Hi, we want our own four-wheel camera robot car kit, for a hire firm that sends class sets round schools for machine-vision lessons. Pupils build it with hand tools (no soldering, no glue), drive it for a few weeks and take it apart again. It gets hard use: set down hard on one wheel, carried by the camera, cells put in backwards, wheels held still while driving. None of that may finish it off. We'd make 1,000 a year and want parts and making under €55 a kit, with tools spread over three years.

It has to go back in a box 280 x 210 x 210 mm inside, however the camera was left pointing, and weigh under 900 g with cells. It should do 0.6 m/s on a flat floor, climb a 15 degree ramp, clear 15 mm cable covers and turn right round in a 400 mm aisle. The camera must look 80 degrees to either side without the car moving, and from 35 degrees down (a line on the floor) to 60 up (a face). Supply is 9 V from cells that any school can buy over the counter, with about 8 W drawn in ordinary driving. The lessons run on the ESP32-CAM module (two 8-pin rows, 22.86 mm apart), and a later course plugs in a Nano-size microcontroller (two 15-pin rows, 15.24 apart). The firm's add-on sensors bolt on with M4 screws at 10 mm pitch.

We have the usual small maker's shop: lathes and mills, printers, saws, a laser, sheet metal with a coating line, and board assembly. Outside firms nearby do casting, forging, extrusion, plastics, rubber and foam.

## Design

**What hard use asks for**

I size everything for a 900 g car, so 8.8 N of weight. Set down hard on one wheel, or snatched up by the camera, I take twice that: 18 N.

- Ramp: 8.8 N × sin 15° × 32.5 mm wheel radius = 0.074 N m in all.
- Speed: 0.6 m/s at 250 rpm needs a wheel of at least 46 mm. I take 65 mm, which gives π × 0.065 × 250/60 = 0.85 m/s unloaded and leaves room for sagging cells.
- Supply: 8 W at 9 V is 0.9 A.

**Choices of layout**

| Question | Chosen | Weighed against it | Why that loses |
|---|---|---|---|
| Drive and turning | Four driven wheels, the two sides at different speeds | Two driven wheels and a castor | The ramp asks 0.037 N m per motor, against 0.04 in steady use. Four wheels need 0.019 each. |
| | | Steered front axle | At 35° lock the outer front wheel runs on a radius of 122/sin 35° = 213 mm, a 426 mm circle. The aisle is 400. |
| Cells | Six AA | One 9 V block | It holds about 0.5 Ah, so half an hour at 0.9 A at the very best. |
| Place of the cells | On the deck, under the controller | Under the deck, between the motors | The holder is an open tray. Upside down, only its springs would hold the cells. |
| Deck | 1 mm steel | 3 mm acrylic | It saves about 80 g, but it is brittle, and the bracket screws sit 5 mm from its edge. The mass limit can afford steel. |

**Wheels that scrub when it turns**

The track is 160 and the wheelbase 122. In a turn on the spot, the friction force at each tyre acts along a line through the car's centre, so its share along the wheel is 61/100.6 = 0.61. With rubber at 0.8 and the weight spread evenly, each wheel needs 0.61 × 0.8 × 2.2 N × 32.5 mm = 0.035 N m.

The bought 48:1 gearmotor gives 0.04 N m in use and 0.078 at stall. The supply settles the rest. Fresh cells give four blocked wheels 0.7 A each, about 0.055 N m. At 1.3 V a cell it is 0.45 A, about 0.035 N m, with nothing to spare. Below that the car stalls in the turn, so the tyres need a harder compound that grips at 0.5 at most: 0.61 × 0.5 × 2.2 N × 32.5 mm = 0.022 N m. The ramp asks only tan 15° = 0.27, but climbing cable covers with less grip has to be tested.

**Deck and brackets**

One folded bracket serves all four corners, because its holes are symmetric and the axle sits 9 mm off its middle. An 18 N load at the tyre's middle acts 22.5 mm outside the bracket's screw line, where 31.6 × 1 mm of steel is left: 405 N mm / 5.3 mm³ = 77 MPa.

The deck is worked harder. Up to the camera mount's posts at x = 25 it carries that load alone, and there half its length less the holes leaves 51 mm. In 0.8 mm sheet that gives 990 N mm / 5.5 mm³ = 180 MPa. Such sheet yields somewhere between 140 and 280 MPa, so 0.8 mm could stay bent; 0.6 mm would see about 320 MPa, past the whole range. The deck is therefore 1 mm: 990 N mm / 8.5 mm³ = 116 MPa, below even the softest sheet's yield, for about 30 g more. The deck carries 4.2 mm holes on a 10 mm grid for the M4 add-ons.

**A head that turns on its own servos**

The pan servo hangs shaft down in a split yoke, and its horn is screwed into a fixed foot, so the servo's case turns with the yoke. The tilt servo moves with the head. Its horn is fixed in the right arm, and a 4 mm pin on the left arm carries the other side. The model has no separate turntable bearing yet, only the servo's own bush.

| Axis | Needed | Servo, in use / stall |
|---|---|---|
| Tilt | 0.078 kg × 9.81 × 34 mm = 0.026 N m | 0.043 / 0.13 N m |
| Pan | to 500°/s in 0.1 s at a 52 mm radius: 0.018 N m, plus 0.010 on the ramp | 0.043 / 0.13 N m |

The head's 78 g and its 34 mm lever are estimates, to be weighed.

The camera module is only plugged into the adapter, so a pull on it alone could draw it from its sockets. An acrylic frame on four 13 mm posts laps over its lower edge and its upper corners. It stops the module after 1 mm, and the pins go 6 mm in. With 18 N at the lens, each upper tongue of the frame takes 7.7 N at 6.7 mm from its screw's head: 52 N mm / 7.5 mm³ = 7 MPa, about a tenth of what acrylic bears. The frame is open at the top for the module's memory card.

**Pieces and how they are made**

| Piece | Material | Process and what it asks |
|---|---|---|
| Deck | Steel DC01, 1.0 | Turret punch, powder coat; edges broken 0.2 |
| Motor bracket | Steel DC01, 1.0 | Punch and fold, powder coat; inside bend radius 1, clinch nuts for the deck screws |
| Rim | PA6-GF30 | Injection moulding; two jaws for the tyre's bed, 0.7° draft |
| Tyre | Natural rubber | Compression moulding; stretchy enough to leave its core |
| Tyre liner | Foam | Sliced from tube |
| Carrier, head back plate, camera frame | Acrylic, 3 | Laser; flat, no tools |
| Foot, yoke halves, platform | PA6 | Injection moulding; draft, cored thick places |
| Controller, adapter | FR4, 1.6 | Etched, placed, soldered |

Printing the rims and the head's mount would need no tools, but it would take machine hours for every kit. At 4,000 rims and 1,000 of each mount part a year, moulding suits the cost aim better. The three acrylic plates are plain outlines, so they stay on the laser.

**Boards that survive pupils**

The controller stands on 25 mm posts, 9 mm above the cells. The battery passes a resettable fuse (2 A hold, 3.5 A trip) and two MOSFETs back to back, which block a crossed battery. The slide switch works their gates. Each motor has its own bridge, limited to 1.1 A. A comparator chops the wheels' drive when the battery sinks to 5.6 V, and the 5 V converter holds from 5.4 V up, so blocked wheels do not reset the camera.

The Nano-size module has two 15-way sockets. The camera plugs into the adapter board in the head, which also has USB.

**Leads to a moving head**

A ribbon and two supply pairs run from the controller to a cable tie on the carrier, then to a second tie in the head. Between the ties hang 133 mm of lead; pan 90° with tilt 90° takes 123. The lower tie sends the leads forward and above the front tyre, which keeps their slack off it. Every plug is keyed. The motor leads come up through two grommets large enough to pass their plugs.

**Building and repairing it**

1. Grommets, posts and battery holder go on the deck.
2. Each gearmotor is bolted to its bracket, and the brackets under the deck.
3. The holder's leads are clamped in the terminal, the cells go in and the controller closes over them.
4. The tilt servo is screwed to the platform. Both servos are laid in the right yoke half and the left half closes over them.
5. The yoke goes on the foot and carrier, and that unit on its posts.
6. The back plate snaps on the platform and takes two screws; then come the adapter with the camera, the four posts and the camera's frame, the plugs and the ties.
7. The wheels go on last; they cover the gearboxes' screws.

Boards, motor and battery leads, clinch nuts and tyres come ready fitted, and the servo horns ready cut and drilled.

**Check against the brief**

- Box 280 x 210 x 210: met. The worst poses give 248 long and 186 high; the width is 186 across the tyres, and the panned head stays inside it.
- Under 900 g: met on an estimate of 800 g with cells, to be weighed.
- 0.6 m/s: to be tested; 0.85 unloaded.
- 15° ramp: met on torque, 0.019 N m per wheel against 0.04.
- 15 mm cable covers: the underside clears them, with 19.5 under the brackets; whether the wheels climb one is to be tested.
- 400 mm aisle: met for space, with a 310 mm swept circle. Turning on worn cells is missed with the present tyres, and to be tested with harder ones.
- Camera 80° each side, 35° down, 60° up: met, with 90 each side, 43 down and 97 up.
- 9 V from shop cells: met. 8 W: to be tested; the camera takes 1.5 W, which leaves 0.18 A per motor.
- ESP32-CAM and Nano-size module: met, with rows 22.86 and 15.24 apart. M4 add-ons: the 10 mm pitch is met, but 0.06 to 0.1 of powder coat all round leaves 4.0 to 4.1 of the 4.2 mm holes, so they should be punched larger.
- Hand tools only: met, with the parts above ready fitted; each rebuild uses two new cable ties.
- Set down on one wheel: to be tested; at 116 MPa the deck should spring back, even if its sheet is soft.
- Carried by the camera: missed as drawn. The whole pull passes through the 2 mm screw in the pan servo's output shaft and, off centre, its small bush; they are the weak spot. Held level by a head panned aside, the car weighs on that shaft from near the deck's middle: 18 N × 58 mm / 10.7 mm³ = 98 MPa, and acetal yields at about 65. A bearing between foot and yoke must take this, and then be tested. A pull on the camera module alone is taken by its frame.
- Blocked wheels: the camera keeps its supply, but nothing guards the motors from heat. A held one draws up to 1 A, under its bridge's limit and the fuse's, so the controller needs a timed cut-off.
- Crossed battery: guarded on the controller, to be tested. The controller can't block a single cell put in backwards: the others would drive current through it, and it might leak. So the holder's plus contacts lie back between ribs that stand 0.7 mm ahead of them. A cell's nub, at least 1 mm tall, reaches its contact; a flat end doesn't, and the car stays dead. That is to be tested with cells of several makes, and may mean a dearer holder.
- €55: not costed; parts, making and a 3,000th of the tools have to be added up before release. One bracket for four corners, stock motors and servos, moulded wheels and untooled flat plates serve it.

I accept two more trade-offs. Changing cells means taking out the controller's four screws. The wheels have no encoders, so straight running depends on the camera.

Still open: the tapping screws in the nylon parts will wear with repeated building. Those parts need metal inserts or nuts, or the hire firm must say how many rebuilds a kit has to last.

**Not yet in the model that follows**

- Tyre compound: a trial must find one that grips at 0.5 at most and still climbs a cable cover. It holds up only the tyre order.
- Pan bearing and motor cut-off: both must be designed before release.
- Larger holes for the M4 add-ons: to be drawn before the deck is punched.

design.py (build123d, millimetres) builds the pieces and their assembly, and ends with product, the parts list, where each made piece names the folder of its shop programs. Its other words: bodies: what moves as one, the first standing still; joins: how the copies of a body hold; joints: a tree, each at 0 in the pose drawn; holds_by: the pair that keeps a setting, or hand, or load; flexible: thin and springy; stops: copies that meet at the end of a range; couples: gears, screws, belts and cables; rolls: how it runs on the floor; cables: drawn only; order: each copy with the way it comes from, and how far; show: about six seconds of the product at work; along: threaded on before the wire is fixed; in_place: wound, tied or threaded where it sits; yearly: how many are made in a year; spec: the ratings, loads, sizes and flows of such a product; drives: what moves each axis; tools: tool points with their payload; unit: two parts of one bought reducer or screw. Part 1 of 3:

FILE: design.py
"""Four-wheel camera robot car: a perforated steel deck on four gearmotors, with a pan-tilt camera head. The nose points to -y; the robot's left is +x."""
import math

from build123d import *


UP = (Align.CENTER, Align.CENTER, Align.MIN)
DOWN = (Align.CENTER, Align.CENTER, Align.MAX)
SIDES = (1, -1)
M3_CLEAR = 3.4

# Wheels
TYRE_D, TYRE_W = 65, 26
TREAD_ROWS, TREAD_DEPTH, TREAD_BLOCK, TREAD_SLANT = 24, 0.8, 5.6, 30
CHEVRON, SHOULDER = (1, 6), (7.8, 12.3)  # the two bands of blocks, from the tyre's middle
TYRE_WALL, BEAD_W, BEAD_GRIP = 2.1, 2.6, 1.6  # the beads are stretched 3 % onto the rim
RIM_D, BED_D, RIM_BORE, FLANGE_W = 52, 49, 46.4, 1.6
SPOKE_PAIRS, SPOKE_W, SPOKE_T, SPOKE_Z, SPOKE_SPREAD = 5, 3, 3, 21, 7
HUB_D, HUB_OUT, HUB_DISC, HUB_WEB, HUB_BORE = 8.6, 2.8, 17, 2, 5.2
LINER_D, LINER_BORE, LINER_W = 58, 47.5, 12  # stretched onto the rim's bed
AXLE_Z = TYRE_D / 2
WHEEL_X = 67  # inner face of the rims

# Deck
DECK_W, DECK_L, DECK_T, DECK_R, DECK_TOP = 125, 170, 1, 5, 50.5
DECK_BREAK = 0.2  # every cut edge is broken on both faces, for hands, leads and the powder coat
GRID_HOLE, FIXING_HOLE, SERVO_HOLE = 4.2, 3.5, 2.2
WINDOW_W, WINDOW_L, WINDOW_R, WINDOW_Y, WINDOW_SCREWS = 12, 23, 1.5, -61, 28
GRID_ROWS = {  # row's y: the columns that are punched on either side
    -80: (5, 15, 45), -70: (15, 35, 45), -60: (15, 25, 35, 45), -50: (15, 25, 35), -40: (5, 15, 25, 35), -30: (5, 15, 45),
    -20: (5, 15, 25, 45), -10: (5, 15, 25, 45), 0: (5, 15, 25, 35, 45, 55), 10: (5, 15, 25, 45, 55), 20: (5, 15, 25, 35, 45, 55),
    30: (5, 15, 25, 35, 45, 55), 40: (5, 15, 25, 35, 45), 50: (5, 25, 35, 45), 60: (5, 15, 25, 35), 70: (5, 15, 25, 35), 80: (5, 15, 25, 45)}
LEAD_HOLES = [(-30, 0), (-10, 0)]  # each passes the leads of one side's motors, with their plugs on
SPARE_GRID_HOLES = [(55, -69), (50, -44), (55, -19), (50, 61)]
SPARE_FIXING_HOLES = [(25, -80), (35, -80), (57.5, -79), (57.5, -49), (45, -50), (35, -30), (35, -15), (57.5, -9), (57.5, 67)]

# Motor brackets
BRACKET_X, BRACKET_YS, BRACKET_PITCH = 57.5, (-45, 59), 30  # line of the deck screws, middle of each bracket, screw spacing
BRACKET_L, BRACKET_H, BRACKET_T, BRACKET_BEND, BRACKET_R = 40, 30, 1, 1, 3
BRACKET_IN, BRACKET_OUT = 10, 5  # from the screws to the flange's edge, and to the leg
AXLE_OFFSET = 9  # from the bracket's middle; its holes are symmetric, so one bracket serves all four corners
CLINCH_HOLE, SHAFT_SLOT = 4.2, 7  # for M3 self-clinching nuts, and for the gearbox's shaft and peg
BRACKET_TOP = DECK_TOP - DECK_T

# TT gearmotor 48:1; z along the output shaft from the side that is screwed on, the motor at -x
BOX_NOSE, BOX_TAIL, BOX_W, BOX_T, BOX_WALL = 11.3, -25.7, 22.5, 18.8, 1.4
NECK_END, NECK_T, HOOK_X = -36.7, 16.8, -31
MOUNT_X, MOUNT_PITCH, PEG_X, CASE_SCREW = -20.5, 17.5, -11, (-23.2, 5.4)
SHAFT_D, SHAFT_FLATS, SHAFT_OUT = 5.4, 3.7, 9
CAN_D, CAN_FLATS, CAN_FRONT, CAN_END, CAP_END, MOTOR_END, MOTOR_SHAFT = 20, 15, -25.7, -46, -50.7, -52.5, 2
TAB_X, TAB_Y, STRAP_W, STRAP_T = -48.5, 5, 7, 0.8
GEAR_M, GEAR_PIN, GEAR_SHIFT = 0.5, 2, 0.3
MOTOR_STAGES = [(8, 24), (9, 36), (15, 30), (15, 30)]  # pinion and wheel, from the motor on
GEAR_PIN_X = -GEAR_M * sum(MOTOR_STAGES[-1]) / 2
MID = BOX_T / 2

# Micro servo 9 g; z along the output from the underside of the ears, the long end at -x
SERVO_L, SERVO_W, SERVO_NOSE, SERVO_UP, SERVO_DOWN, SERVO_LID, SERVO_WALL = 22.8, 12.2, 6.1, 6.8, 15.9, 4, 0.8
EAR_SPAN, EAR_T, EAR_PITCH = 32.3, 2.5, 27.8
TURRET_D, TURRET_TOP, SPLINE_D, SPLINE_TEETH, SPLINE_TOP = 11.6, 10.8, 4.8, 21, 13.8
SERVO_STAGES = [(0.2, 9, 47), (0.25, 10, 38), (0.3, 8, 32), (0.4, 7, 23)]  # module, pinion and wheel, from the motor on
SERVO_PIN_X, SERVO_MOTOR_X, SERVO_SHIFT = -6, -11.6, 0.4
SERVO_MID = SERVO_NOSE - SERVO_L / 2
SERVO_SCREWS = [(4.7, 4.7), (-15.3, -4.7)]
LEAD_Z = SERVO_LID - SERVO_DOWN
HORN_HUB, HORN_FOOT, HORN_TOP, HORN_T, HORN_TIP = 7, 11.3, 15, 1.5, 4
HORN_PLAY, HORN_CLEAR, HORN_PILOT, HORN_BOSS, HORN_GRIP = 0.15, 1.8, 1.3, 3.6, 4  # a horn's 1.7 screws pass through it into bosses
ARM_REACH, ARM_SCREW, CROSS_REACH, CROSS_SCREW = 14, 11.5, 7.3, 7  # to the middle of each tip, and to its screw

# Carrier and pan foot
CARRIER_W, CARRIER_L, CARRIER_T, CARRIER_R, CARRIER_Y, CARRIER_POST = 58, 48, 3, 4, -50, 15
CARRIER_HOLES = [(x, y) for y in (-20, 20) for x in (-25, 25)]
DECK_TIE_AT = (-25.2, 10)  # the leads' lower tie goes round the carrier's edge and through one hole
CARRIER_Z = DECK_TOP + CARRIER_POST
PAN_Y, FOOT_Z = -58, CARRIER_Z + CARRIER_T
FOOT_W, FOOT_L, FOOT_T, FOOT_R, FOOT_Y = 33, 37, 3.5, 3, 6
FOOT_HOLES = [(x, FOOT_Y + y) for y in (-15.2, 15.2) for x in (-13.2, 13.2)]
FOOT_BOLTS = FOOT_HOLES[1:3]
FOOT_RIM, FOOT_CORE = 1.7, 27  # the hollow in its underside
FOOT_SEAT, RING_D, RING_H, RING_WALL = 1, 23, 13, 1.4
FOOT_FLOOR, FLOOR_T, FOOT_POCKET = 7.2, 1.8, 1.2  # the horn's seat in the ring

# Yoke; its origin lies on the pan axis, level with the upper face of the servo's ears
YOKE_Z = FOOT_Z + FOOT_FLOOR + HORN_TOP
YOKE_FRONT, YOKE_REAR, YOKE_BOTTOM, YOKE_TOP, YOKE_BOX, LEDGE_Z = -13, 23.6, -4.2, 6.3, 9.5, 3.7
ARM_IN, ARM_OUT, NOSE_R = 14.8, 17.3, 5.2
TILT_Y, TILT_Z, TILT_POSE = -18, 25.8, 7
YOKE_SCREWS, YOKE_SEAT = [(-9.7, 2.6), (20.3, 2.6)], 7.5
PIVOT_D, PIVOT_HOLE, PIVOT_L, SEAT_PLAY = 4, 4.3, 2.1, 0.3
TILT_SERVO_X = HORN_TOP - HORN_T - ARM_OUT
DRAFT = 0.7
SHUT_OFF = 3  # the mould's halves meet along the top and the underside of the servo's box, which lean this much

# Head; its origin lies on the tilt axis, and it looks to -y
PLATFORM_W, PLATFORM_T, PLATFORM_Y, PLATFORM_TOP, PLATFORM_STEP, PLATFORM_BOTTOM = 36, 2, -6.3, 27, -3, -11.5
LUG_T, PIVOT_LUG, PAD_H, PAD_ZS = 4, (12.4, 14.5), 2, (22, -9)
BOSS_X, BOSS_D, BOSS_H, BOSS_PILOT, BOSS_CLEAR = 5, 4.6, 3, 1.7, 2.5  # a screw in each pad draws the back plate tight, whatever its thickness
GRIP_W, GRIP_T, GRIP_L, GRIP_Z, BARB = 14, 1.2, 14, 7.5, 0.7
HEAD_W, HEAD_H, HEAD_R, HEAD_Z, HEAD_POST, BACK_T, SLOT_W = 44, 56, 4, 13, 25, 3, 3
HEAD_HOLES = [(x, y) for y in (-24, 24) for x in (-18, 18)]
HEAD_TIE_AT = (-6.5, -24.5)
BACK_Y = PLATFORM_Y - PLATFORM_T - PAD_H

# Boards and their connectors, in each board's own plan
BOARD_T, PITCH, PIN, PIN_HOLE, PIN_TAIL, PIN_OUT, BOARD_HOLE = 1.6, 2.54, 0.64, 1, 2.8, 6, 3.2
SOCKET_H, PLUG_H, POST_AF = 8.5, 14, 4.75
PIN_SEAT = PIN - 0.03  # what grips a pin is this much closer
CONTROLLER_W, CONTROLLER_L, CONTROLLER_R, CONTROLLER_Y, CONTROLLER_POST = 78, 73, 2, 47.5, 25
CONTROLLER_HOLES = [(x, y) for y in (-32.5, 32.5) for x in (-35, 35)]
NANO_SOCKETS = [(1 + side * 3 * PITCH, -15.5) for side in (-1, 1)]
PORT_AT, RIBBON_AT, POWER_AT = (22.3, -16.5), (-16, -22), (-3.4, 17)
RIBBON_WAYS, POWER_WAYS, KEY_WAY = 7, 4, 1  # the key: a way without its pin, which is blanked in the plug
LOGIC_AT, DIP_ROWS, DIP_HOLE, DIP_SOCKET_H, DIP_LEG, DIP_LEG_T = (-17.5, 16.5), 7.62, 0.8, 4.2, 0.5, 0.25
TERMINAL_AT, TERMINAL_PITCH, TERMINAL_HOLE, TERMINAL_WIRE = (7.5, 29), 5, 1.3, 3.2
SWITCH_AT, SWITCH_PITCH, SWITCH_HOLE, SWITCH_TRAVEL = (-34.5, -21.5), 4.7, 1.6, 4  # along the edge, with 13 free round its lever
MOTOR_SOCKETS, XH_PITCH, XH_TOP = [(-34.5, -1 + 8.5 * k) for k in range(4)], 2.5, 9.5
CAMERA_W, CAMERA_H, CAMERA_T, CAMERA_Y, CAMERA_ROWS, CAMERA_PINS_Y = 27, 40.5, 1, 5.5, 22.86, 12.5
CAMERA_SOCKETS = [(side * CAMERA_ROWS / 2, CAMERA_PINS_Y) for side in (-1, 1)]
CARD_T, LENS_Y, LENS_TOP, FLEX_END = 1.8, 18.5, 8.5, 2
HEAD_HEADER_AT, USB_AT = (0, -19), (0, 26.8)
FRAME_POST, FRAME_STUD, FRAME_TAP, FRAME_T = 13, 6, 7, 3  # the frame lies 1 ahead of the camera module and keeps it in its sockets
FRAME_WINDOWS = [((0, 7.5), (28, 31, 1.5)), ((0, 28), (17, 16, 1))]  # round the module's parts, and open at the top for its card
SHROUD_H, SHROUD_WALL, SHROUD_SLOT, HEAD_PLUG_H = 9, 1.2, 4.5, 11  # the short plug comes out with the head closed
SERVO_HEADERS, SERVO_KEY = [(side * 7.3, 17.5) for side in SIDES], 0.6  # pan and tilt; a servo's plug is keyed by two bevelled corners
BUTTONS, BUTTON_PINS = [(side * 17.7, -3.3) for side in (-1, 1)], [(x, y) for x in (-2.25, 2.25) for y in (-3.25, 3.25)]

# Grommets for the motors' leads
RUBBER_GROMMET_HOLE = 12  # hole in the panel
RUBBER_GROMMET_T = 1  # panel thickness
RUBBER_GROMMET_BORE = 8  # bore, for the cable
RUBBER_GROMMET_OD = 16  # flange diameter
RUBBER_GROMMET_F = 2  # flange thickness, each side
RUBBER_GROMMET_H = 5  # height over all
RUBBER_GROMMET_SKIN = 0  # skin that closes the bore at the outer face, 0 if open

# Wires, and the two cable ties that keep the head's movement off their plugs
POWER_WIRE, RIBBON_WIRE, SERVO_WIRE, MOTOR_WIRE = 1.4, 1.3, 1.1, 1.2
TIE_W, TIE_T, TIE_PITCH = 2.5, 1, 10

# Battery holder for 6 AA cells (IEC R6), midway between the controller's standoffs; the controller's four screws come out to change them
CELL_D, CELL_L, CELLS, CELL_PITCH = 14.3, 50.3, 6, 14.7
HOLDER_W, HOLDER_L, HOLDER_H, HOLDER_WALL, HOLDER_R, HOLDER_Y = 91, 57, 15.5, 1.5, 7, CONTROLLER_Y
HOLDER_SCREWS = [(side * CELL_PITCH, 2.5) for side in SIDES]  # in the valleys between the cells
SEAT_D, SEAT_TOP, SEAT_SINK, SCREW_TOP = 8, 2.2, 6.9, 1.9  # the ISO 7046 heads lie sunk in their seats, 1 clear of the cells
CELL_Z, EYELET_T, EYELET_HEAD, EYELET_SINK = HOLDER_WALL + CELL_D / 2, 0.5, 0.4, 0.8  # no live metal stands out of the tray
TAG_X, TAG_T = 30.5, 0.4  # the leads pass the rear wall and are soldered on inside
RIB_X, RIB_W, RIB_T, RIB_H = 3.8, 1.2, 1.2, 12  # on either side of each plus contact, so that only a cell's nub reaches it
CELL_PLACES = [((k - (CELLS - 1) / 2) * CELL_PITCH, (-1) ** k) for k in range(CELLS)]  # x, and the way that the plus pole points


def both_sides(places):
    return [(side * x, y) for x, y in places for side in SIDES]


def moved(places, by):
    return [(x + by[0], y + by[1]) for x, y in places]


def pin_grid(columns, rows, pitch=PITCH):
    return [((i - (columns - 1) / 2) * pitch, (k - (rows - 1) / 2) * pitch) for k in range(rows) for i in range(columns)]


def keyed_grid(columns, rows):
    return [at for k, at in enumerate(pin_grid(columns, rows)) if k // columns != KEY_WAY]


def lean(depth, angle=DRAFT):
    """How far a drafted wall moves in over that depth."""
    return depth * math.tan(math.radians(angle))


BRACKET_SCREWS = both_sides([(BRACKET_X, y + end * BRACKET_PITCH / 2) for y in BRACKET_YS for end in (-1, 1)])
CARRIER_POSTS = moved(CARRIER_HOLES, (0, CARRIER_Y))
CONTROLLER_POSTS = moved(CONTROLLER_HOLES, (0, CONTROLLER_Y))
HOLDER_BOLTS = moved(HOLDER_SCREWS, (0, HOLDER_Y))
DECK_GRID = both_sides([(x, y) for y, columns in GRID_ROWS.items() for x in columns] + SPARE_GRID_HOLES)
DECK_HOLES = {
    RUBBER_GROMMET_HOLE: LEAD_HOLES,
    GRID_HOLE: [at for at in DECK_GRID if all(math.dist(at, hole) > RUBBER_GROMMET_OD / 2 for hole in LEAD_HOLES)],
    FIXING_HOLE: BRACKET_SCREWS + CARRIER_POSTS + CONTROLLER_POSTS + HOLDER_BOLTS + both_sides(SPARE_FIXING_HOLES),
    SERVO_HOLE: [(x, WINDOW_Y - WINDOW_SCREWS / 2) for x in (-8, 0, 8)] + [(0, WINDOW_Y + WINDOW_SCREWS / 2)]}
LEG_HOLES = both_sides([(MOUNT_X + AXLE_OFFSET, side * MOUNT_PITCH / 2) for side in SIDES])  # along the bracket, and up from the axle
CARRIER_CUTS = {
    M3_CLEAR: CARRIER_HOLES + moved([DECK_TIE_AT], (TIE_PITCH / 2, 0)),
    2.4: moved(FOOT_HOLES, (0, PAN_Y - CARRIER_Y)),
    8: [(0, PAN_Y - CARRIER_Y)]}  # lets a driver reach the pan horn's screw
BACK_SLOTS = both_sides([(PLATFORM_W / 2 + 0.05 - SLOT_W / 2, GRIP_Z - HEAD_Z)])
SLOT_L, SLOT_R = GRIP_W + 0.4, 0.2
BACK_HOLES = {M3_CLEAR: HEAD_HOLES + moved(pin_grid(2, 1, TIE_PITCH), HEAD_TIE_AT), BOSS_CLEAR: [(BOSS_X, z - HEAD_Z) for z in PAD_ZS]}
BACK_WINDOW = ((0, SERVO_HEADERS[0][1]), (20, 9, 1.5))  # room to draw the servos' plugs
DIP_PINS = [(side * DIP_ROWS / 2, y) for side in SIDES for _, y in pin_grid(1, 8)]
CONTROLLER_DRILLS = {
    BOARD_HOLE: CONTROLLER_HOLES,
    PIN_HOLE: [p for at, grid in [*((at, pin_grid(1, 15)) for at in NANO_SOCKETS), (PORT_AT, pin_grid(2, 8)), (RIBBON_AT, keyed_grid(1, RIBBON_WAYS)),
                                  (POWER_AT, keyed_grid(2, POWER_WAYS)), *((at, pin_grid(1, 2, XH_PITCH)) for at in MOTOR_SOCKETS)] for p in moved(grid, at)],
    DIP_HOLE: moved(DIP_PINS, LOGIC_AT),
    TERMINAL_HOLE: moved(pin_grid(2, 1, TERMINAL_PITCH), TERMINAL_AT),
    SWITCH_HOLE: moved(pin_grid(1, 3, SWITCH_PITCH), SWITCH_AT)}
ADAPTER_REAR_PINS = [p for at, grid in [(HEAD_HEADER_AT, pin_grid(8, 2)), *((at, BUTTON_PINS) for at in BUTTONS), *((at, pin_grid(1, 3)) for at in SERVO_HEADERS)] for p in moved(grid, at)]
ADAPTER_DRILLS = {BOARD_HOLE: HEAD_HOLES, PIN_HOLE: ADAPTER_REAR_PINS + [p for at in CAMERA_SOCKETS for p in moved(pin_grid(1, 8), at)]}


# ---------------------------------------------------------------- sheet pieces and boards

def pierced_plate(width, length, radius, thickness, holes, windows=()):
    with BuildPart() as plate:
        with BuildSketch():
            RectangleRounded(width, length, radius)
            for d, places in holes.items():
                with Locations(*places):
                    Circle(d / 2, mode=Mode.SUBTRACT)
            for at, size in windows:
                with Locations(at):
                    RectangleRounded(*size, mode=Mode.SUBTRACT)
        extrude(amount=thickness)
    return plate.part


def make_deck():
    blank = pierced_plate(DECK_W, DECK_L, DECK_R, DECK_T, DECK_HOLES, [((0, WINDOW_Y), (WINDOW_W, WINDOW_L, WINDOW_R))])
    with BuildPart() as deck:
        add(blank)
        chamfer(deck.faces().filter_by(Plane.XY).edges(), DECK_BREAK)
    return deck.part


def make_carrier():
    return pierced_plate(CARRIER_W, CARRIER_L, CARRIER_R, CARRIER_T, CARRIER_CUTS)


def make_back_plate():
    return pierced_plate(HEAD_W, HEAD_H, HEAD_R, BACK_T, BACK_HOLES, [BACK_WINDOW, *((at, (SLOT_W, SLOT_L, SLOT_R)) for at in BACK_SLOTS)])


def make_controller():
    return pierced_plate(CONTROLLER_W, CONTROLLER_L, CONTROLLER_R, BOARD_T, CONTROLLER_DRILLS)


def make_adapter():
    return pierced_plate(HEAD_W, HEAD_H, HEAD_R, BOARD_T, ADAPTER_DRILLS)


def make_camera_frame():
    return pierced_plate(HEAD_W, HEAD_H, HEAD_R, FRAME_T, {M3_CLEAR: HEAD_HOLES}, FRAME_WINDOWS)


def make_bracket():
    """Origin: on top of the flange, between its two screws; the leg hangs at +x."""
    out = BRACKET_OUT + BRACKET_T
    with BuildPart() as bracket:
        with BuildSketch(Plane.XZ) as angle:
            Polygon((-BRACKET_IN, 0), (-BRACKET_IN, -BRACKET_T), (BRACKET_OUT, -BRACKET_T), (BRACKET_OUT, -BRACKET_H), (out, -BRACKET_H), (out, 0), align=None)
            fillet(angle.vertices().sort_by_distance((out, 0, 0))[0], BRACKET_BEND + BRACKET_T)
            fillet(angle.vertices().sort_by_distance((BRACKET_OUT, -BRACKET_T, 0))[0], BRACKET_BEND)
        extrude(amount=BRACKET_L / 2, both=True)
        fillet(bracket.edges().filter_by(Axis.X).group_by(Axis.Z)[0] + bracket.edges().filter_by(Axis.Z).group_by(Axis.X)[0], BRACKET_R)
        with BuildSketch(Plane.YZ.offset(BRACKET_OUT)):
            with Locations((0, AXLE_Z - BRACKET_TOP)):
                SlotCenterToCenter(2 * AXLE_OFFSET, SHAFT_SLOT)  # passes the gearbox's shaft and peg
                with Locations(*LEG_HOLES):
                    Circle(FIXING_HOLE / 2)
        extrude(amount=BRACKET_T, mode=Mode.SUBTRACT)
        with GridLocations(0, BRACKET_PITCH, 1, 2):
            Hole(CLINCH_HOLE / 2, BRACKET_T)
    return bracket.part


# ---------------------------------------------------------------- wheels

def shaft_section(play=0.0):
    """The TT gearmotor's output: 5.4 round with flats 3.7 apart."""
    with BuildSketch() as section:
        Circle((SHAFT_D + play) / 2)
        Rectangle(SHAFT_FLATS + play, 2 * SHAFT_D, mode=Mode.INTERSECT)
    return section.sketch


HUB_FLOOR = BRACKET_X + BRACKET_OUT + SHAFT_OUT - WHEEL_X


def make_rim():
    """Origin: on the axle, in the rim's inner face; +z is outward."""
    lip, bed, bore, hub = RIM_D / 2, BED_D / 2, RIM_BORE / 2, HUB_D / 2
    waist, web = bore - lean(SPOKE_Z), HUB_FLOOR + HUB_WEB
    with BuildPart() as rim:
        with BuildSketch(Plane.XZ):
            Polygon((bore + 0.4, 0), (lip - 0.4, 0), (lip, 0.4), (lip, FLANGE_W - 0.1), (bed, FLANGE_W), (bed, TYRE_W - FLANGE_W), (lip, TYRE_W - FLANGE_W + 0.1),
                    (lip, TYRE_W - 0.4), (lip - 0.4, TYRE_W), (bore + 0.4, TYRE_W), (bore, TYRE_W - 0.4), (waist, SPOKE_Z), (bore, 0.4), align=None)  # barrel and flanges
            Polygon((0, -HUB_OUT), (hub, -HUB_OUT), (hub + lean(SPOKE_Z + HUB_OUT), SPOKE_Z), (hub + 1.2, SPOKE_Z), (hub + 1, TYRE_W - 1), (0, TYRE_W - 1), align=None)  # hub
        revolve(axis=Axis.Z)
        with BuildSketch(Plane.XY.offset(SPOKE_Z)):
            Circle(HUB_DISC / 2)
            with PolarLocations(0, SPOKE_PAIRS):
                with Locations(*[Location((0, side * SPOKE_W / 2, 0), side * SPOKE_SPREAD) for side in SIDES]):
                    Rectangle(RIM_D, SPOKE_W, align=(Align.MIN, Align.CENTER))
            Circle(bed - 0.5, mode=Mode.INTERSECT)
        extrude(amount=SPOKE_T)
        with BuildSketch(Plane.XY.offset(-HUB_OUT)):
            add(shaft_section(0.1))
        extrude(amount=HUB_OUT + HUB_FLOOR, mode=Mode.SUBTRACT)
        chamfer(rim.faces().sort_by(Axis.Z)[0].inner_wires()[0].edges(), 0.4)
        with Locations((0, 0, web)):  # the centre screw's well
            Cone(HUB_BORE / 2, HUB_BORE / 2 + lean(TYRE_W - web), TYRE_W - web, align=UP, mode=Mode.SUBTRACT)
            Cylinder(1.25, HUB_WEB, align=DOWN, mode=Mode.SUBTRACT)
    return rim.part


def tyre_section(crown):
    """The solid section out to that radius: beads between the rim's flanges, round shoulders and a domed crown."""
    seat, lip, half, bead = BED_D / 2 - BEAD_GRIP / 2, RIM_D / 2, TYRE_W / 2, TYRE_W / 2 - FLANGE_W
    wall, shoulder = lip + 2, (math.sqrt(crown ** 2 - (half - 3) ** 2), half - 3)
    with BuildSketch() as section:
        with BuildLine():
            for side in SIDES:
                Polyline((seat, 0), (seat, side * bead), (lip, side * bead), (lip, side * (half - 0.4)), (wall, side * half))
                RadiusArc((wall, side * half), (shoulder[0], side * shoulder[1]), side * 4.5)
            ThreePointArc(shoulder, (crown, 0), (shoulder[0], -shoulder[1]))
        make_face()
    return section.sketch


def tyre_hollow():
    seat, top, bead = BED_D / 2 - BEAD_GRIP, TYRE_D / 2 - TREAD_DEPTH - TYRE_WALL, TYRE_W / 2 - FLANGE_W - BEAD_W
    corner = math.sqrt(top ** 2 - (bead + 0.6) ** 2)
    with BuildSketch() as hollow:
        with BuildLine():
            Polyline((corner, bead + 0.6), (RIM_D / 2 + 0.8, bead + 0.9), (RIM_D / 2 - 0.3, bead), (seat, bead), (seat, -bead), (RIM_D / 2 - 0.3, -bead),
                     (RIM_D / 2 + 0.8, -bead - 0.9), (corner, -bead - 0.6))
            ThreePointArc((corner, bead + 0.6), (top, 0), (corner, -bead - 0.6))
        make_face()
    return hollow.sketch


def make_tyre():
    """Origin: the tyre's centre; z is the axle."""
    rise = (CHEVRON[1] - CHEVRON[0]) * math.tan(math.radians(TREAD_SLANT))
    with BuildPart() as row:
        with BuildSketch(Plane.XZ.rotated((0, 0, -30))):
            add(tyre_section(TYRE_D / 2))
        revolve(axis=Axis.Z, revolution_arc=60)
        with BuildSketch(Plane.YZ.offset(RIM_D / 2 + 1)):
            for side in SIDES:
                with Locations((0, side * sum(SHOULDER) / 2)):
                    Rectangle(TREAD_BLOCK, SHOULDER[1] - SHOULDER[0])
                corners = [(-TREAD_BLOCK / 2, CHEVRON[1]), (rise - TREAD_BLOCK / 2, CHEVRON[0]), (rise + TREAD_BLOCK / 2, CHEVRON[0]), (TREAD_BLOCK / 2, CHEVRON[1])]
                Polygon(*[(u, side * v) for u, v in corners][::side], align=None)
        extrude(amount=8, mode=Mode.INTERSECT)
    with BuildPart() as tyre:
        with BuildSketch(Plane.XZ):
            add(tyre_section(TYRE_D / 2 - TREAD_DEPTH))
        revolve(axis=Axis.Z)
        with PolarLocations(0, TREAD_ROWS, start_angle=-1):
            add(row.part)
        with BuildSketch(Plane.XZ):
            add(tyre_hollow())
        revolve(axis=Axis.Z, mode=Mode.SUBTRACT)
    return tyre.part


def make_liner():
    with BuildPart() as liner:
        with BuildSketch():
            Circle(LINER_D / 2)
            Circle(LINER_BORE / 2, mode=Mode.SUBTRACT)
        extrude(amount=LINER_W)
    return liner.part


# ---------------------------------------------------------------- pan-tilt mouldings

def arm_outline(grow=0.0):
    """The single-arm horn, pointing to +x."""
    hub, tip = HORN_HUB / 2 + grow, HORN_TIP / 2 + grow
    sine = (hub - tip) / ARM_REACH
    cosine = math.sqrt(1 - sine ** 2)
    a, b = (hub * sine, hub * cosine), (ARM_REACH + tip * sine, tip * cosine)
    with BuildSketch() as outline:
        with BuildLine():
            ThreePointArc(a, (-hub, 0), (a[0], -a[1]))
            Line((a[0], -a[1]), (b[0], -b[1]))
            ThreePointArc((b[0], -b[1]), (ARM_REACH + tip, 0), b)
            Line(b, a)
        make_face()
    return outline.sketch


def cross_outline(grow=0.0):
    with BuildSketch() as outline:
        Circle(HORN_HUB / 2 + grow)
        for turn in (0, 90):
            SlotCenterToCenter(2 * CROSS_REACH, HORN_TIP + 2 * grow, rotation=turn)
    return outline.sketch


def make_foot():
    """Origin: on the pan axis, in the underside."""
    out, inside, under = RING_D / 2, RING_D / 2 - RING_WALL, FOOT_FLOOR - FLOOR_T
    with BuildPart() as foot:
        with BuildSketch():
            with Locations((0, FOOT_Y)):
                RectangleRounded(FOOT_W, FOOT_L, FOOT_R)
        extrude(amount=FOOT_T, taper=2)
        fillet(foot.faces().sort_by(Axis.Z)[-1].edges(), 0.5)
        with Locations((0, 0, FOOT_T)):
            Cone(out, out - lean(RING_H - FOOT_T), RING_H - FOOT_T, align=UP)
        fillet(foot.edges().filter_by(GeomType.CIRCLE).sort_by(SortBy.RADIUS)[-1], 0.3)
        Cone(inside, inside - lean(under), under, align=UP, mode=Mode.SUBTRACT)
        with Locations((0, 0, FOOT_FLOOR + FOOT_POCKET)):
            Cylinder(inside, RING_H, align=UP, mode=Mode.SUBTRACT)
        with BuildSketch(Plane.XY.offset(FOOT_FLOOR)):
            add(cross_outline(HORN_PLAY))
        extrude(amount=FOOT_POCKET, mode=Mode.SUBTRACT)
        with Locations((0, 0, FOOT_FLOOR)):
            Cylinder(3, FLOOR_T, align=DOWN, mode=Mode.SUBTRACT)
            with PolarLocations(CROSS_SCREW, 4):
                Cylinder(HORN_BOSS / 2, HORN_GRIP, align=DOWN)
                Cylinder(HORN_PILOT / 2, HORN_GRIP, align=DOWN, mode=Mode.SUBTRACT)
        with BuildSketch():  # cored from below
            with Locations((0, FOOT_Y + FOOT_L / 2 - FOOT_RIM)):
                RectangleRounded(FOOT_W - 2 * FOOT_RIM, FOOT_CORE, 1, align=(Align.CENTER, Align.MAX))
            Circle(out + 0.2, mode=Mode.SUBTRACT)
            with Locations(*FOOT_HOLES):
                Circle(3.4, mode=Mode.SUBTRACT)
        extrude(amount=FOOT_T / 2, mode=Mode.SUBTRACT)
        with Locations(*[(x, y, FOOT_T) for x, y in FOOT_HOLES]):
            CounterBoreHole(1.1, 2.15, FOOT_T - FOOT_SEAT)
    return foot.part


YOKE_DECK = [(0, YOKE_TOP - lean(ARM_IN - 2, SHUT_OFF)), (ARM_IN - 2, YOKE_TOP), (ARM_IN, YOKE_TOP + 2)]  # the top of the box, out to the arm


def yoke_half():
    """What the two halves share, drawn at +x: half of the servo's box, the ledge and the braced arm."""
    front, rear, root, crest = YOKE_FRONT + lean(ARM_IN), YOKE_REAR - lean(ARM_IN), YOKE_TOP + 2, TILT_Z + 3.3
    heel = YOKE_BOTTOM + lean(YOKE_BOX - 0.4, SHUT_OFF)
    with BuildPart() as half:
        with BuildSketch(Plane.XZ):
            Polygon((0, YOKE_BOTTOM), (YOKE_BOX - 0.4, heel), (YOKE_BOX, heel + 0.4), (YOKE_BOX, LEDGE_Z), (ARM_OUT - 2, LEDGE_Z + lean(6)),
                    (ARM_OUT, LEDGE_Z + 2), (ARM_OUT, root), *YOKE_DECK[::-1], align=None)
        extrude(amount=YOKE_REAR, both=True)
        with BuildSketch():
            Polygon((0, YOKE_FRONT), (ARM_IN, front), (ARM_OUT, front), (ARM_OUT, rear), (ARM_IN, rear), (0, YOKE_REAR), align=None)
        extrude(amount=10, both=True, mode=Mode.INTERSECT)
        with BuildSketch(Plane.YZ.offset(ARM_IN)):
            Polygon((front, root), (rear, root), (rear, root + 1), (TILT_Y + 16, crest), (TILT_Y, TILT_Z + NOSE_R), (TILT_Y, TILT_Z - NOSE_R), (front, TILT_Z - NOSE_R), align=None)
            with Locations((TILT_Y, TILT_Z)):
                Circle(NOSE_R)
        extrude(amount=ARM_OUT - ARM_IN)
        with BuildSketch(Plane.YZ.offset(ARM_IN)) as window:
            Polygon((front + 6, root + 2.5), (front + 25, root + 2.5), (front + 12, TILT_Z - NOSE_R), (front + 6, TILT_Z - NOSE_R), align=None)
            fillet(window.vertices(), 0.9)
        extrude(amount=ARM_OUT - ARM_IN, mode=Mode.SUBTRACT)
        with BuildSketch(Plane.XZ.offset(3), Plane.XZ.offset(-12)):  # gussets under the ledge
            Polygon((YOKE_BOX - 1, LEDGE_Z + 1), (YOKE_BOX - 1, LEDGE_Z - 4.5), (YOKE_BOX + 4.5, LEDGE_Z + 1), align=None)
        extrude(amount=0.6, both=True)
        with BuildSketch():  # the rear corner is cut off
            Polygon((ARM_OUT + 1, rear - 4), (ARM_OUT + 1, rear + 1), (ARM_OUT - 4, rear + 1), align=None)
        extrude(amount=crest, both=True, mode=Mode.SUBTRACT)
        with Locations((0, -SERVO_MID, 0)):  # seat of the pan servo
            Box(SERVO_W, SERVO_L + SEAT_PLAY, 20, mode=Mode.SUBTRACT)
        with BuildSketch(Plane.XZ.offset(SERVO_MID)):  # grooves that wedge its ears as the halves close
            Polygon((0, 0), (0, -EAR_T - SEAT_PLAY), (SERVO_W / 2, -EAR_T), (SERVO_W / 2, 0), align=None)
        extrude(amount=EAR_SPAN / 2 + SEAT_PLAY, both=True, mode=Mode.SUBTRACT)
        mouth = half.edges().filter_by(Axis.Z).filter_by_position(Axis.X, 0, 0.01)
        chamfer(mouth.filter_by_position(Axis.Y, -SERVO_NOSE - SEAT_PLAY, SERVO_L - SERVO_NOSE + SEAT_PLAY), 0.3)
    return half.part


def make_yoke_left():
    """The half with the tilt pivot."""
    blank = yoke_half()
    with BuildPart() as yoke:
        add(blank)
        with BuildSketch(Plane.YZ.offset(ARM_IN)):
            with Locations((TILT_Y, TILT_Z)):
                Circle(PIVOT_D / 2)
        pivot = extrude(amount=-PIVOT_L)
        chamfer(pivot.edges().filter_by(GeomType.CIRCLE).sort_by(Axis.X)[0], 0.3)
        with BuildSketch(Plane.YZ):
            with Locations(*YOKE_SCREWS):
                Circle(1.2)
        extrude(amount=YOKE_SEAT, taper=DRAFT, mode=Mode.SUBTRACT)
        with BuildSketch(Plane.YZ.offset(ARM_OUT)):  # the screws' heads are sunk
            with Locations(*YOKE_SCREWS):
                Circle(2.2)
        extrude(amount=YOKE_SEAT - ARM_OUT, taper=DRAFT, mode=Mode.SUBTRACT)
    return yoke.part


def make_yoke_right():
    """The half with the pocket for the tilt horn."""
    blank, face = mirror(yoke_half(), Plane.YZ), Plane.YZ.offset(-ARM_OUT)
    with BuildPart() as yoke:
        add(blank)
        with BuildSketch(face):
            with Locations((TILT_Y, TILT_Z)):
                add(arm_outline(HORN_PLAY + 1))
                add(arm_outline(HORN_PLAY), mode=Mode.SUBTRACT)
        extrude(amount=-HORN_T)
        with BuildSketch(face):
            with Locations((TILT_Y + ARM_SCREW, TILT_Z)):
                Circle(HORN_BOSS / 2)
        extrude(amount=HORN_GRIP)
        with BuildSketch(face):
            with Locations((TILT_Y, TILT_Z)):
                Circle(HORN_HUB / 2 + HORN_PLAY)
                with Locations((ARM_SCREW, 0)):
                    Circle(HORN_PILOT / 2)
        extrude(amount=HORN_GRIP, mode=Mode.SUBTRACT)
        with BuildSketch(Plane.YZ):
            with Locations(*YOKE_SCREWS):
                Circle(0.83)
        extrude(amount=-YOKE_BOX, taper=DRAFT, mode=Mode.SUBTRACT)
    return yoke.part


EAR_ZS = [-SERVO_MID + end * EAR_PITCH / 2 for end in (-1, 1)]
CATCH_Y = BACK_Y - BACK_T + 0.05  # each barb's 45 degree back bears on its slot's edge, and takes up a thick sheet


def make_platform():
    """Origin: on the tilt axis. The servo lies against its back; two tabs snap into the head's back plate and locate it, and two screws hold it."""
    half, face, left = PLATFORM_W / 2, PLATFORM_Y - PLATFORM_T, TILT_SERVO_X - 4
    tip, bosses = face - GRIP_L, [(BOSS_X, z) for z in PAD_ZS]
    with BuildPart() as pivot:
        with BuildSketch(Plane.YZ.offset(PIVOT_LUG[1])):
            Polygon((PLATFORM_Y, -8), (0, -4), (0, 4), (PLATFORM_Y, 9), align=None)
            Circle(4)
            Circle(PIVOT_HOLE / 2, mode=Mode.SUBTRACT)
        extrude(amount=-3)
        with BuildSketch():
            Polygon((PIVOT_LUG[0], PLATFORM_Y), (PIVOT_LUG[1], PLATFORM_Y), (PIVOT_LUG[1], 4), (PIVOT_LUG[0] + lean(4 - PLATFORM_Y), 4), align=None)
        extrude(amount=10, both=True, mode=Mode.INTERSECT)
    with BuildPart() as platform:
        with BuildSketch(Plane.XY.offset(GRIP_Z)):
            for side in SIDES:
                tab = [(half - GRIP_T, face), (half - GRIP_T + lean(GRIP_L), tip), (half - 0.3, tip), (half - 0.05, CATCH_Y - 4), (half + BARB, CATCH_Y - BARB - 0.5),
                       (half + BARB, CATCH_Y - BARB), (half, CATCH_Y), (half, face)]
                Polygon(*[(side * x, y) for x, y in tab][::side], align=None)
        extrude(amount=GRIP_W / 2, both=True)
        with BuildSketch(Plane.YZ):
            with Locations(Location((face, GRIP_Z), 90)):
                Trapezoid(GRIP_W, GRIP_L, 90 - DRAFT, align=(Align.CENTER, Align.MIN))
        extrude(amount=PLATFORM_W, both=True, mode=Mode.INTERSECT)
        with BuildSketch(Plane.XZ.offset(-PLATFORM_Y)) as outline:
            Polygon((-half, PLATFORM_STEP), (left, PLATFORM_STEP), (left, PLATFORM_BOTTOM), (PIVOT_LUG[1], PLATFORM_BOTTOM), (PIVOT_LUG[1], PLATFORM_STEP),
                    (half, PLATFORM_STEP), (half, PLATFORM_TOP), (-half, PLATFORM_TOP), align=None)
            fillet(outline.vertices().group_by(Axis.Y)[-1], 8)
            fillet(outline.vertices().group_by(Axis.Y)[0], 2)
            with Locations(*both_sides([(half - 2.4, GRIP_Z)])):  # slots that let the tabs spring
                Rectangle(1.6, GRIP_W + 3, mode=Mode.SUBTRACT)
        extrude(amount=PLATFORM_T)
        with BuildSketch(Plane.XZ.offset(-face)):  # pads that the back plate bears on
            with Locations((0, PAD_ZS[0]), ((left + PIVOT_LUG[1]) / 2, PAD_ZS[1])):
                Rectangle(18, 1.2)
            with Locations(*bosses):
                Circle(BOSS_D / 2)
        extrude(amount=PAD_H)
        with BuildSketch(Plane.XZ.offset(-PLATFORM_Y)):  # the screws' bosses run on behind
            with Locations(*bosses):
                Circle(BOSS_D / 2)
        extrude(amount=-BOSS_H, taper=DRAFT)
        with BuildSketch(Plane.XZ.offset(-BACK_Y)):
            with Locations(*bosses):
                Circle(BOSS_PILOT / 2)
        extrude(amount=-(PAD_H + PLATFORM_T + BOSS_H), mode=Mode.SUBTRACT)
        with BuildSketch(Plane.YZ.offset(TILT_SERVO_X)):  # lugs for the servo's ears
            for z, way in zip(EAR_ZS, (-1, 1)):
                lug = [(PLATFORM_Y, z - way * 2.3), (0, z - way * 2.1), (0, z + way * 2.1), (PLATFORM_Y, z + way * 2.8)]
                Polygon(*lug[::way], align=None)
                with Locations((0, z)):
                    Circle(2.1)
                    Circle(0.8, mode=Mode.SUBTRACT)
        extrude(amount=LUG_T)
        add(pivot.part)
    return platform.part


# ---------------------------------------------------------------- bought gearmotor

def polar(radius, degrees):
    return Vector(radius * math.cos(math.radians(degrees)), radius * math.sin(math.radians(degrees)))


def gear_face(module, teeth, shift, toward, gap=False):
    """A 20 degree spur gear with a tooth, or a gap, at the angle toward."""
    pitch, pressure = module * teeth / 2, math.radians(20)
    base, root, tip = pitch * math.cos(pressure), pitch - module * (1.2 - shift), pitch + module * (0.8 + shift)

    def half(r):
        roll = math.acos(base / max(r, base))
        return math.degrees((math.pi / 2 + 2 * shift * math.tan(pressure) - 0.14) / teeth + math.tan(pressure) - pressure - math.tan(roll) + roll)

    edges = []
    for k in range(teeth):
        at = toward + (k + 0.5 * gap) * 360 / teeth
        rise, fall = ([polar(r, at + way * half(r)) for r in (root, (root + tip) / 2, tip)] for way in (-1, 1))
        edges += [Edge.make_three_point_arc(*rise), Edge.make_line(rise[-1], fall[-1]), Edge.make_three_point_arc(*fall[::-1]),
                  Edge.make_line(fall[0], polar(root, at + 360 / teeth - half(root)))]
    return Face(Wire(edges))


def compound_gear(wheel, pinion, levels, bore, hub=None):
    """A wheel and the pinion on top of it, between three heights; hub: the diameter and foot of a spacer below."""
    with BuildPart() as gear:
        for face, low, high in zip((wheel, pinion), levels, levels[1:]):
            with BuildSketch(Plane.XY.offset(low)):
                add(face)
            extrude(amount=high - low)
        if hub:
            with Locations((0, 0, hub[1])):
                Cylinder(hub[0] / 2, levels[0] - hub[1], align=UP)
        Cylinder(bore / 2, 50, mode=Mode.SUBTRACT)
    return gear.part


def can_section(d, flats):
    with BuildSketch() as section:
        Circle(d / 2)
        Rectangle(d, flats, mode=Mode.INTERSECT)
    return section.sketch


def motor_plane(x):
    return Plane(origin=(x, 0, MID), x_dir=(0, 1, 0), z_dir=(1, 0, 0))


CASE_SCREWS = [(CASE_SCREW[0], side * CASE_SCREW[1]) for side in SIDES]
MOUNT_HOLES = [(MOUNT_X, side * MOUNT_PITCH / 2) for side in SIDES]


def gearbox_half(low):
    """The case from height low to the middle, or from there on."""
    middle, length = (BOX_NOSE + BOX_TAIL) / 2, BOX_NOSE - BOX_TAIL
    with BuildPart() as case:
        with Locations((middle, 0, 0)):
            Box(length, BOX_W, BOX_T, align=UP)
        fillet(case.edges().filter_by(Axis.Z).group_by(Axis.X)[-1], 3)
        chamfer(case.edges().group_by(Axis.Z)[0] + case.edges().group_by(Axis.Z)[-1], 0.4)
        with BuildSketch(Plane.XY.offset(BOX_WALL)):
            with Locations((middle, 0)):
                RectangleRounded(length - 2 * BOX_WALL, BOX_W - 2 * BOX_WALL, 1.6)
            with Locations(*MOUNT_HOLES):
                Circle(2.5, mode=Mode.SUBTRACT)
            with Locations(*[(x - 0.5, y * 1.3) for x, y in CASE_SCREWS]):
                RectangleRounded(4.6, 7, 1.5, mode=Mode.SUBTRACT)
        extrude(amount=BOX_T - 2 * BOX_WALL, mode=Mode.SUBTRACT)
        with BuildSketch(motor_plane(BOX_TAIL)):
            add(can_section(BOX_W - 0.3, NECK_T))
            add(can_section(CAN_D, CAN_FLATS), mode=Mode.SUBTRACT)
        extrude(amount=NECK_END - BOX_TAIL)
        with Locations(*[(HOOK_X, 0, MID + side * (NECK_T + STRAP_T) / 2) for side in SIDES]):
            Box(2, 4, STRAP_T)  # hooks for the strap
        with Locations((BOX_NOSE + 2.4, 0, MID)):
            Box(6, 5, 2.6)  # front lug
            with Locations((0.6, 0, 0)):
                Cylinder(1.5, 3, mode=Mode.SUBTRACT)
        Cylinder(4, 8.2, align=UP)  # bearing bosses
        with Locations((GEAR_PIN_X, 0, 0)):
            Cylinder(2, 5.4, align=UP)
        with Locations((PEG_X, 0, 0)):
            Cylinder(2, 2, align=DOWN)
        Cylinder(SHAFT_D / 2 + 0.05, BOX_T, align=UP, mode=Mode.SUBTRACT)
        with Locations((GEAR_PIN_X, 0, 0.6)):
            Cylinder(GEAR_PIN / 2, BOX_T - 1.2, align=UP, mode=Mode.SUBTRACT)
        with Locations(*MOUNT_HOLES):
            Cylinder(1.55, BOX_T, align=UP, mode=Mode.SUBTRACT)
        with Locations(*[(x, y, BOX_T) for x, y in CASE_SCREWS]):
            CounterBoreHole(0.9, 1.6, 1.6, 14)
        with Locations(motor_plane(BOX_TAIL)):
            Cylinder(3.1, 2 * BOX_WALL, mode=Mode.SUBTRACT)
        with Locations((0, 0, low - 2 * (low == 0))):
            Box(100, 30, MID + 2, align=UP, mode=Mode.INTERSECT)
    return case.part


def make_gearbox_outer():
    return gearbox_half(0)


def make_gearbox_inner():
    return gearbox_half(MID)


def make_gearbox_screws():
    with BuildPart() as screws:
        with Locations(*[(x, y, BOX_T - 1.6) for x, y in CASE_SCREWS]):
            Cylinder(0.9, 12, align=DOWN)
            Cylinder(1.5, 1.2, align=UP)
    return screws.part


def make_gear_pin():
    with BuildPart() as pin:
        with Locations((GEAR_PIN_X, 0, MID)):
            Cylinder(GEAR_PIN / 2, BOX_T - 1.2)
    return pin.part


def make_motor_strap():
    with BuildPart() as strap:
        with BuildSketch(Plane.XZ):
            with Locations((MOTOR_END - STRAP_T, MID)):
                RectangleRounded(40, NECK_T + 2 * STRAP_T, 3, align=(Align.MIN, Align.CENTER))
            with Locations((MOTOR_END, MID)):
                RectangleRounded(45, NECK_T, 3 - STRAP_T, align=(Align.MIN, Align.CENTER), mode=Mode.SUBTRACT)
            with Locations((HOOK_X + 3, MID)):
                Rectangle(30, 30, align=(Align.MIN, Align.CENTER), mode=Mode.SUBTRACT)
        extrude(amount=STRAP_W / 2, both=True)
        with Locations((HOOK_X, 0, MID)):
            Box(2, 4.2, 30, mode=Mode.SUBTRACT)
    return strap.part


def make_motor_can():
    """The drawn can with its front bush."""
    with BuildPart() as can:
        with BuildSketch(motor_plane(CAN_FRONT)):
            add(can_section(CAN_D, CAN_FLATS))
        extrude(amount=CAN_END - CAN_FRONT)
        with BuildSketch(motor_plane(CAN_FRONT - 0.6)):
            add(can_section(CAN_D - 1.2, CAN_FLATS - 1.2))
        extrude(amount=CAN_END - CAN_FRONT, mode=Mode.SUBTRACT)
        with Locations(motor_plane(CAN_FRONT)):
            Cylinder(3.1, 1.5, align=UP)
            Cylinder(MOTOR_SHAFT / 2 + 0.03, 5, mode=Mode.SUBTRACT)
    return can.part


def make_motor_magnets():
    with BuildPart() as magnets:
        with BuildSketch(motor_plane(CAN_FRONT - 4)):
            add(can_section(CAN_D - 1.2, 11))
            Circle(6.7, mode=Mode.SUBTRACT)
        extrude(amount=-12)
    return magnets.part


def make_motor_brushes():
    """Two bronze leaves on the commutator; each runs out of the end cap as a solder tab."""
    with BuildPart() as brushes:
        with BuildSketch(motor_plane(TAB_X)):
            for side in SIDES:
                leaf = [(1.85, -2), (2.15, -2), (2.15, 3), (TAB_Y + 0.15, 5), (TAB_Y + 0.15, 10), (TAB_Y - 0.15, 10), (TAB_Y - 0.15, 5.2), (1.85, 3.2)]
                Polygon(*[(side * u, v) for u, v in leaf][::side], align=None)
        extrude(amount=1, both=True)
    return brushes.part


def make_motor_cap():
    brushes = make_motor_brushes()
    with BuildPart() as cap:
        with BuildSketch(motor_plane(CAN_END)):
            add(can_section(CAN_D, CAN_FLATS))
        extrude(amount=CAP_END - CAN_END)
        with BuildSketch(motor_plane(CAN_END)):
            add(can_section(CAN_D - 2.4, CAN_FLATS - 2.4))
        extrude(amount=CAP_END - CAN_END + 1, mode=Mode.SUBTRACT)
        with Locations(motor_plane(CAP_END)):
            Cylinder(4.5, CAP_END - MOTOR_END, align=DOWN)
            Cylinder(MOTOR_SHAFT / 2 + 0.03, 2.6, mode=Mode.SUBTRACT)
        add(brushes, mode=Mode.SUBTRACT)
    return cap.part


STACK_X, STACK_L, PINION_X, PINION_L = CAN_FRONT - 6, 8, -20, 4


def make_motor_armature():
    """The shaft and its three-pole lamination stack."""
    with BuildPart() as armature:
        with BuildSketch(motor_plane(STACK_X)):
            Circle(6.3)
            Circle(5.3, mode=Mode.SUBTRACT)
            with PolarLocations(6, 3, start_angle=60):
                Rectangle(3, 1.6, mode=Mode.SUBTRACT)
            with PolarLocations(3, 3):
                Rectangle(5.6, 1.6)
            Circle(1.8)
        extrude(amount=-STACK_L)
        with Locations(motor_plane(CAP_END - 1.2)):
            Cylinder(MOTOR_SHAFT / 2, PINION_X + PINION_L - CAP_END + 1.2, align=UP)
    return armature.part


def make_motor_winding():
    """Three coils and the commutator."""
    armature = make_motor_armature()
    with BuildPart() as winding:
        with Locations(motor_plane(STACK_X - STACK_L / 2)):
            with PolarLocations(3.3, 3):
                Box(2.6, 4.6, STACK_L + 4)
        with Locations(motor_plane(TAB_X - 1.1)):
            Cylinder(1.8, 8, align=UP)
        with Locations(motor_plane(STACK_X - STACK_L - 2)):
            Cylinder(3.5, 1, align=DOWN)
        add(armature, mode=Mode.SUBTRACT)
    return winding.part


def make_motor_pinion():
    with BuildPart() as pinion:
        with BuildSketch(motor_plane(PINION_X)):
            add(gear_face(GEAR_M, MOTOR_STAGES[0][0], 0.1, -90))
            Circle(MOTOR_SHAFT / 2, mode=Mode.SUBTRACT)
        extrude(amount=PINION_L)
    return pinion.part

def make_crown_gear():
    (pinion, teeth), base = MOTOR_STAGES[0], 5.5
    radius, floor = GEAR_M * teeth / 2, MID - GEAR_M * (pinion / 2 + 1.2)
    with BuildPart() as tooth:
        with BuildSketch(Plane.YZ.offset(radius - 0.4)):
            Polygon((-0.5, floor), (0.5, floor), (0.08, floor + 0.95), (-0.08, floor + 0.95), align=None)
        extrude(amount=1.1)
    with BuildPart() as crown:
        with Locations((0, 0, base)):
            Cylinder(radius + 0.8, floor - base, align=UP)
        with PolarLocations(0, teeth, start_angle=180 / teeth):
            add(tooth.part)
        with BuildSketch(Plane.XY.offset(floor)):
            add(gear_face(GEAR_M, MOTOR_STAGES[1][0], GEAR_SHIFT, 0))
        extrude(amount=12.1 - floor)
        Cylinder(GEAR_PIN / 2 + 0.03, 50, mode=Mode.SUBTRACT)
    return crown.part


def make_second_gear():
    return compound_gear(gear_face(GEAR_M, MOTOR_STAGES[1][1], -GEAR_SHIFT, 180, True), gear_face(GEAR_M, MOTOR_STAGES[2][0], GEAR_SHIFT, 180), (8.3, 10.3, 14.3), SHAFT_D + 0.1)


def make_third_gear():
    return compound_gear(gear_face(GEAR_M, MOTOR_STAGES[2][1], -GEAR_SHIFT, 0, True), gear_face(GEAR_M, MOTOR_STAGES[3][0], GEAR_SHIFT, 0), (12.2, 14.1, 17.3), GEAR_PIN + 0.06)


def make_output_shaft():
    with BuildPart() as shaft:
        with BuildSketch(Plane.XY.offset(-SHAFT_OUT)):
            add(shaft_section())
        extrude(amount=BOX_T + 2 * SHAFT_OUT)
        Cylinder(SHAFT_D / 2, BOX_T, align=UP)
        with BuildSketch(Plane.XY.offset(14.4)):
            add(gear_face(GEAR_M, MOTOR_STAGES[3][1], -GEAR_SHIFT, 180, True))
        extrude(amount=2.9)
        with Locations((0, 0, -SHAFT_OUT), (0, 0, BOX_T + SHAFT_OUT)):
            Cylinder(0.85, 14, mode=Mode.SUBTRACT)  # for the wheel's screw
    return shaft.part


# ---------------------------------------------------------------- bought servo and horns

def servo_plan(inset=0.0):
    with BuildSketch() as plan:
        with Locations((SERVO_MID, 0)):
            RectangleRounded(SERVO_L - 2 * inset, SERVO_W - 2 * inset, 0.6)
        if inset:
            with Locations(*SERVO_SCREWS):
                Circle(1, mode=Mode.SUBTRACT)
    return plan.sketch


def spline_section():
    with BuildSketch() as spline:
        Polygon(*[tuple(polar(SPLINE_D / 2 - 0.25 * (k % 2), 180 * k / SPLINE_TEETH))[:2] for k in range(2 * SPLINE_TEETH)], align=None)
    return spline.sketch


def make_servo_top():
    with BuildPart() as top:
        extrude(servo_plan(), amount=SERVO_UP)
        with BuildSketch():
            with Locations((SERVO_MID, 0)):
                RectangleRounded(EAR_SPAN, SERVO_W, 0.6)
                with GridLocations(EAR_PITCH, 0, 2, 1):
                    Circle(1.1, mode=Mode.SUBTRACT)
                with GridLocations(EAR_SPAN, 0, 2, 1):
                    Rectangle(4, 1.1, mode=Mode.SUBTRACT)
        extrude(amount=EAR_T)
        Cylinder(TURRET_D / 2, TURRET_TOP, align=UP)
        with Locations((SERVO_PIN_X, 0, 0)):
            Cylinder(2.9, TURRET_TOP, align=UP)
            Cylinder(2.2, TURRET_TOP - 1.2, align=UP, mode=Mode.SUBTRACT)
            Cylinder(0.5, TURRET_TOP - 0.5, align=UP, mode=Mode.SUBTRACT)
        extrude(servo_plan(SERVO_WALL), amount=SERVO_UP - SERVO_WALL, mode=Mode.SUBTRACT)
        Cylinder(TURRET_D / 2 - 0.7, TURRET_TOP - 1.2, align=UP, mode=Mode.SUBTRACT)
        Cylinder(SPLINE_D / 2 + 0.04, TURRET_TOP, align=UP, mode=Mode.SUBTRACT)
        with Locations(*SERVO_SCREWS):
            Cylinder(0.5, 4, align=UP, mode=Mode.SUBTRACT)
    return top.part


def make_servo_middle():
    with BuildPart() as middle:
        extrude(servo_plan(), amount=LEAD_Z)
        with BuildSketch(Plane.XY.offset(-1)):
            add(servo_plan(SERVO_WALL))
        extrude(amount=LEAD_Z, mode=Mode.SUBTRACT)
        for at, d in [((0, 0), 1.3), ((SERVO_PIN_X, 0), 1), ((SERVO_MOTOR_X, 0), 3.6), *((at, 1) for at in SERVO_SCREWS)]:
            with Locations(at):
                Cylinder(d / 2, -LEAD_Z, align=DOWN, mode=Mode.SUBTRACT)
        with Locations((SERVO_NOSE, 0, LEAD_Z)):
            Box(3, 4, 1.6, mode=Mode.SUBTRACT)  # where the lead comes out
    return middle.part


def make_servo_lid():
    with BuildPart() as lid:
        with BuildSketch(Plane.XY.offset(-SERVO_DOWN)):
            add(servo_plan())
        extrude(amount=SERVO_LID)
        with BuildSketch(Plane.XY.offset(SERVO_WALL - SERVO_DOWN)):
            add(servo_plan(SERVO_WALL))
        extrude(amount=SERVO_LID, mode=Mode.SUBTRACT)
        with Locations(*[(x, y, -SERVO_DOWN) for x, y in SERVO_SCREWS]):
            Cylinder(0.5, SERVO_LID, align=UP, mode=Mode.SUBTRACT)
            Cylinder(1, 0.6, align=UP, mode=Mode.SUBTRACT)
        with Locations((SERVO_NOSE, 0, LEAD_Z)):
            Box(3, 4, 1.6, mode=Mode.SUBTRACT)
    return lid.part


def make_servo_pins():
    """The gear pin and the two case screws."""
    with BuildPart() as pins:
        with Locations((SERVO_PIN_X, 0, -1)):
            Cylinder(0.5, TURRET_TOP + 0.5, align=UP)
        with Locations(*[(x, y, -SERVO_DOWN) for x, y in SERVO_SCREWS]):
            Cylinder(0.5, SERVO_DOWN + 3.5, align=UP)
            Cylinder(0.95, 0.6, align=UP)
    return pins.part


def make_servo_motor():
    with BuildPart() as motor:
        with BuildSketch(Plane.XY.offset(-1)):
            with Locations(Location((SERVO_MOTOR_X, 0), 90)):
                add(can_section(10, 8))
        extrude(amount=-12)
        with Locations((SERVO_MOTOR_X, 0, 0)):
            Cylinder(1.8, 1, align=DOWN)
            Cylinder(0.43, 10, align=DOWN, mode=Mode.SUBTRACT)
    return motor.part


def make_servo_pot():
    with BuildPart() as pot:
        with Locations((0, 0, -1)):
            Box(9, 7.4, 4.5, align=DOWN)
            Cylinder(0.63, 3.5, align=DOWN, mode=Mode.SUBTRACT)
        with Locations(*[(-2, y, -5.5) for y in (-2.5, 0, 2.5)]):
            Box(0.4, 0.8, 7.5, align=DOWN)
    return pot.part


def make_servo_board():
    with BuildPart() as board:
        with Locations((SERVO_MID, 0, -13)):
            Box(19, 7.2, 0.7, align=DOWN)
        with Locations((-1, 0, -13.7)):
            Box(5, 4, 1.2, align=DOWN)  # control chip
    return board.part


def servo_gear(stage, toward, levels, bore, hub):
    (wheel_m, _, wheel), (pinion_m, pinion, _) = SERVO_STAGES[stage:stage + 2]
    return compound_gear(gear_face(wheel_m, wheel, -SERVO_SHIFT, toward[0], True), gear_face(pinion_m, pinion, SERVO_SHIFT, toward[1]), levels, bore, hub)


def make_servo_pinion():
    with BuildPart() as pinion:
        with BuildSketch(Plane.XY.offset(0.1)):
            add(gear_face(*SERVO_STAGES[0][:2], SERVO_SHIFT, 0))
        extrude(amount=1.5)
        with Locations((0, 0, 0.1)):
            Cylinder(0.4, 10, align=DOWN)
    return pinion.part


def make_servo_first_gear():
    return servo_gear(0, (180, 0), (0.4, 1.4, 3.2), 1.06, (2, 0.05))


def make_servo_second_gear():
    return servo_gear(1, (180, 180), (1.7, 2.9, 6.2), 1.26, (1.9, 0.05))


def make_servo_third_gear():
    return servo_gear(2, (0, 0), (3.3, 5.2, 9.5), 1.06, None)


def make_servo_output():
    with BuildPart() as output:
        with BuildSketch(Plane.XY.offset(6.3)):
            add(gear_face(SERVO_STAGES[3][0], SERVO_STAGES[3][2], -SERVO_SHIFT, 180, True))
        extrude(amount=3.25)
        with Locations((0, 0, 6.3)):
            Cylinder(SPLINE_D / 2, TURRET_TOP + 0.2 - 6.3, align=UP)
            Cylinder(0.6, 10.5, align=DOWN)  # turns the potentiometer
        with BuildSketch(Plane.XY.offset(TURRET_TOP)):
            add(spline_section())
        extrude(amount=SPLINE_TOP - TURRET_TOP)
        with Locations((0, 0, SPLINE_TOP)):
            Hole(0.8, 5.5)
    return output.part
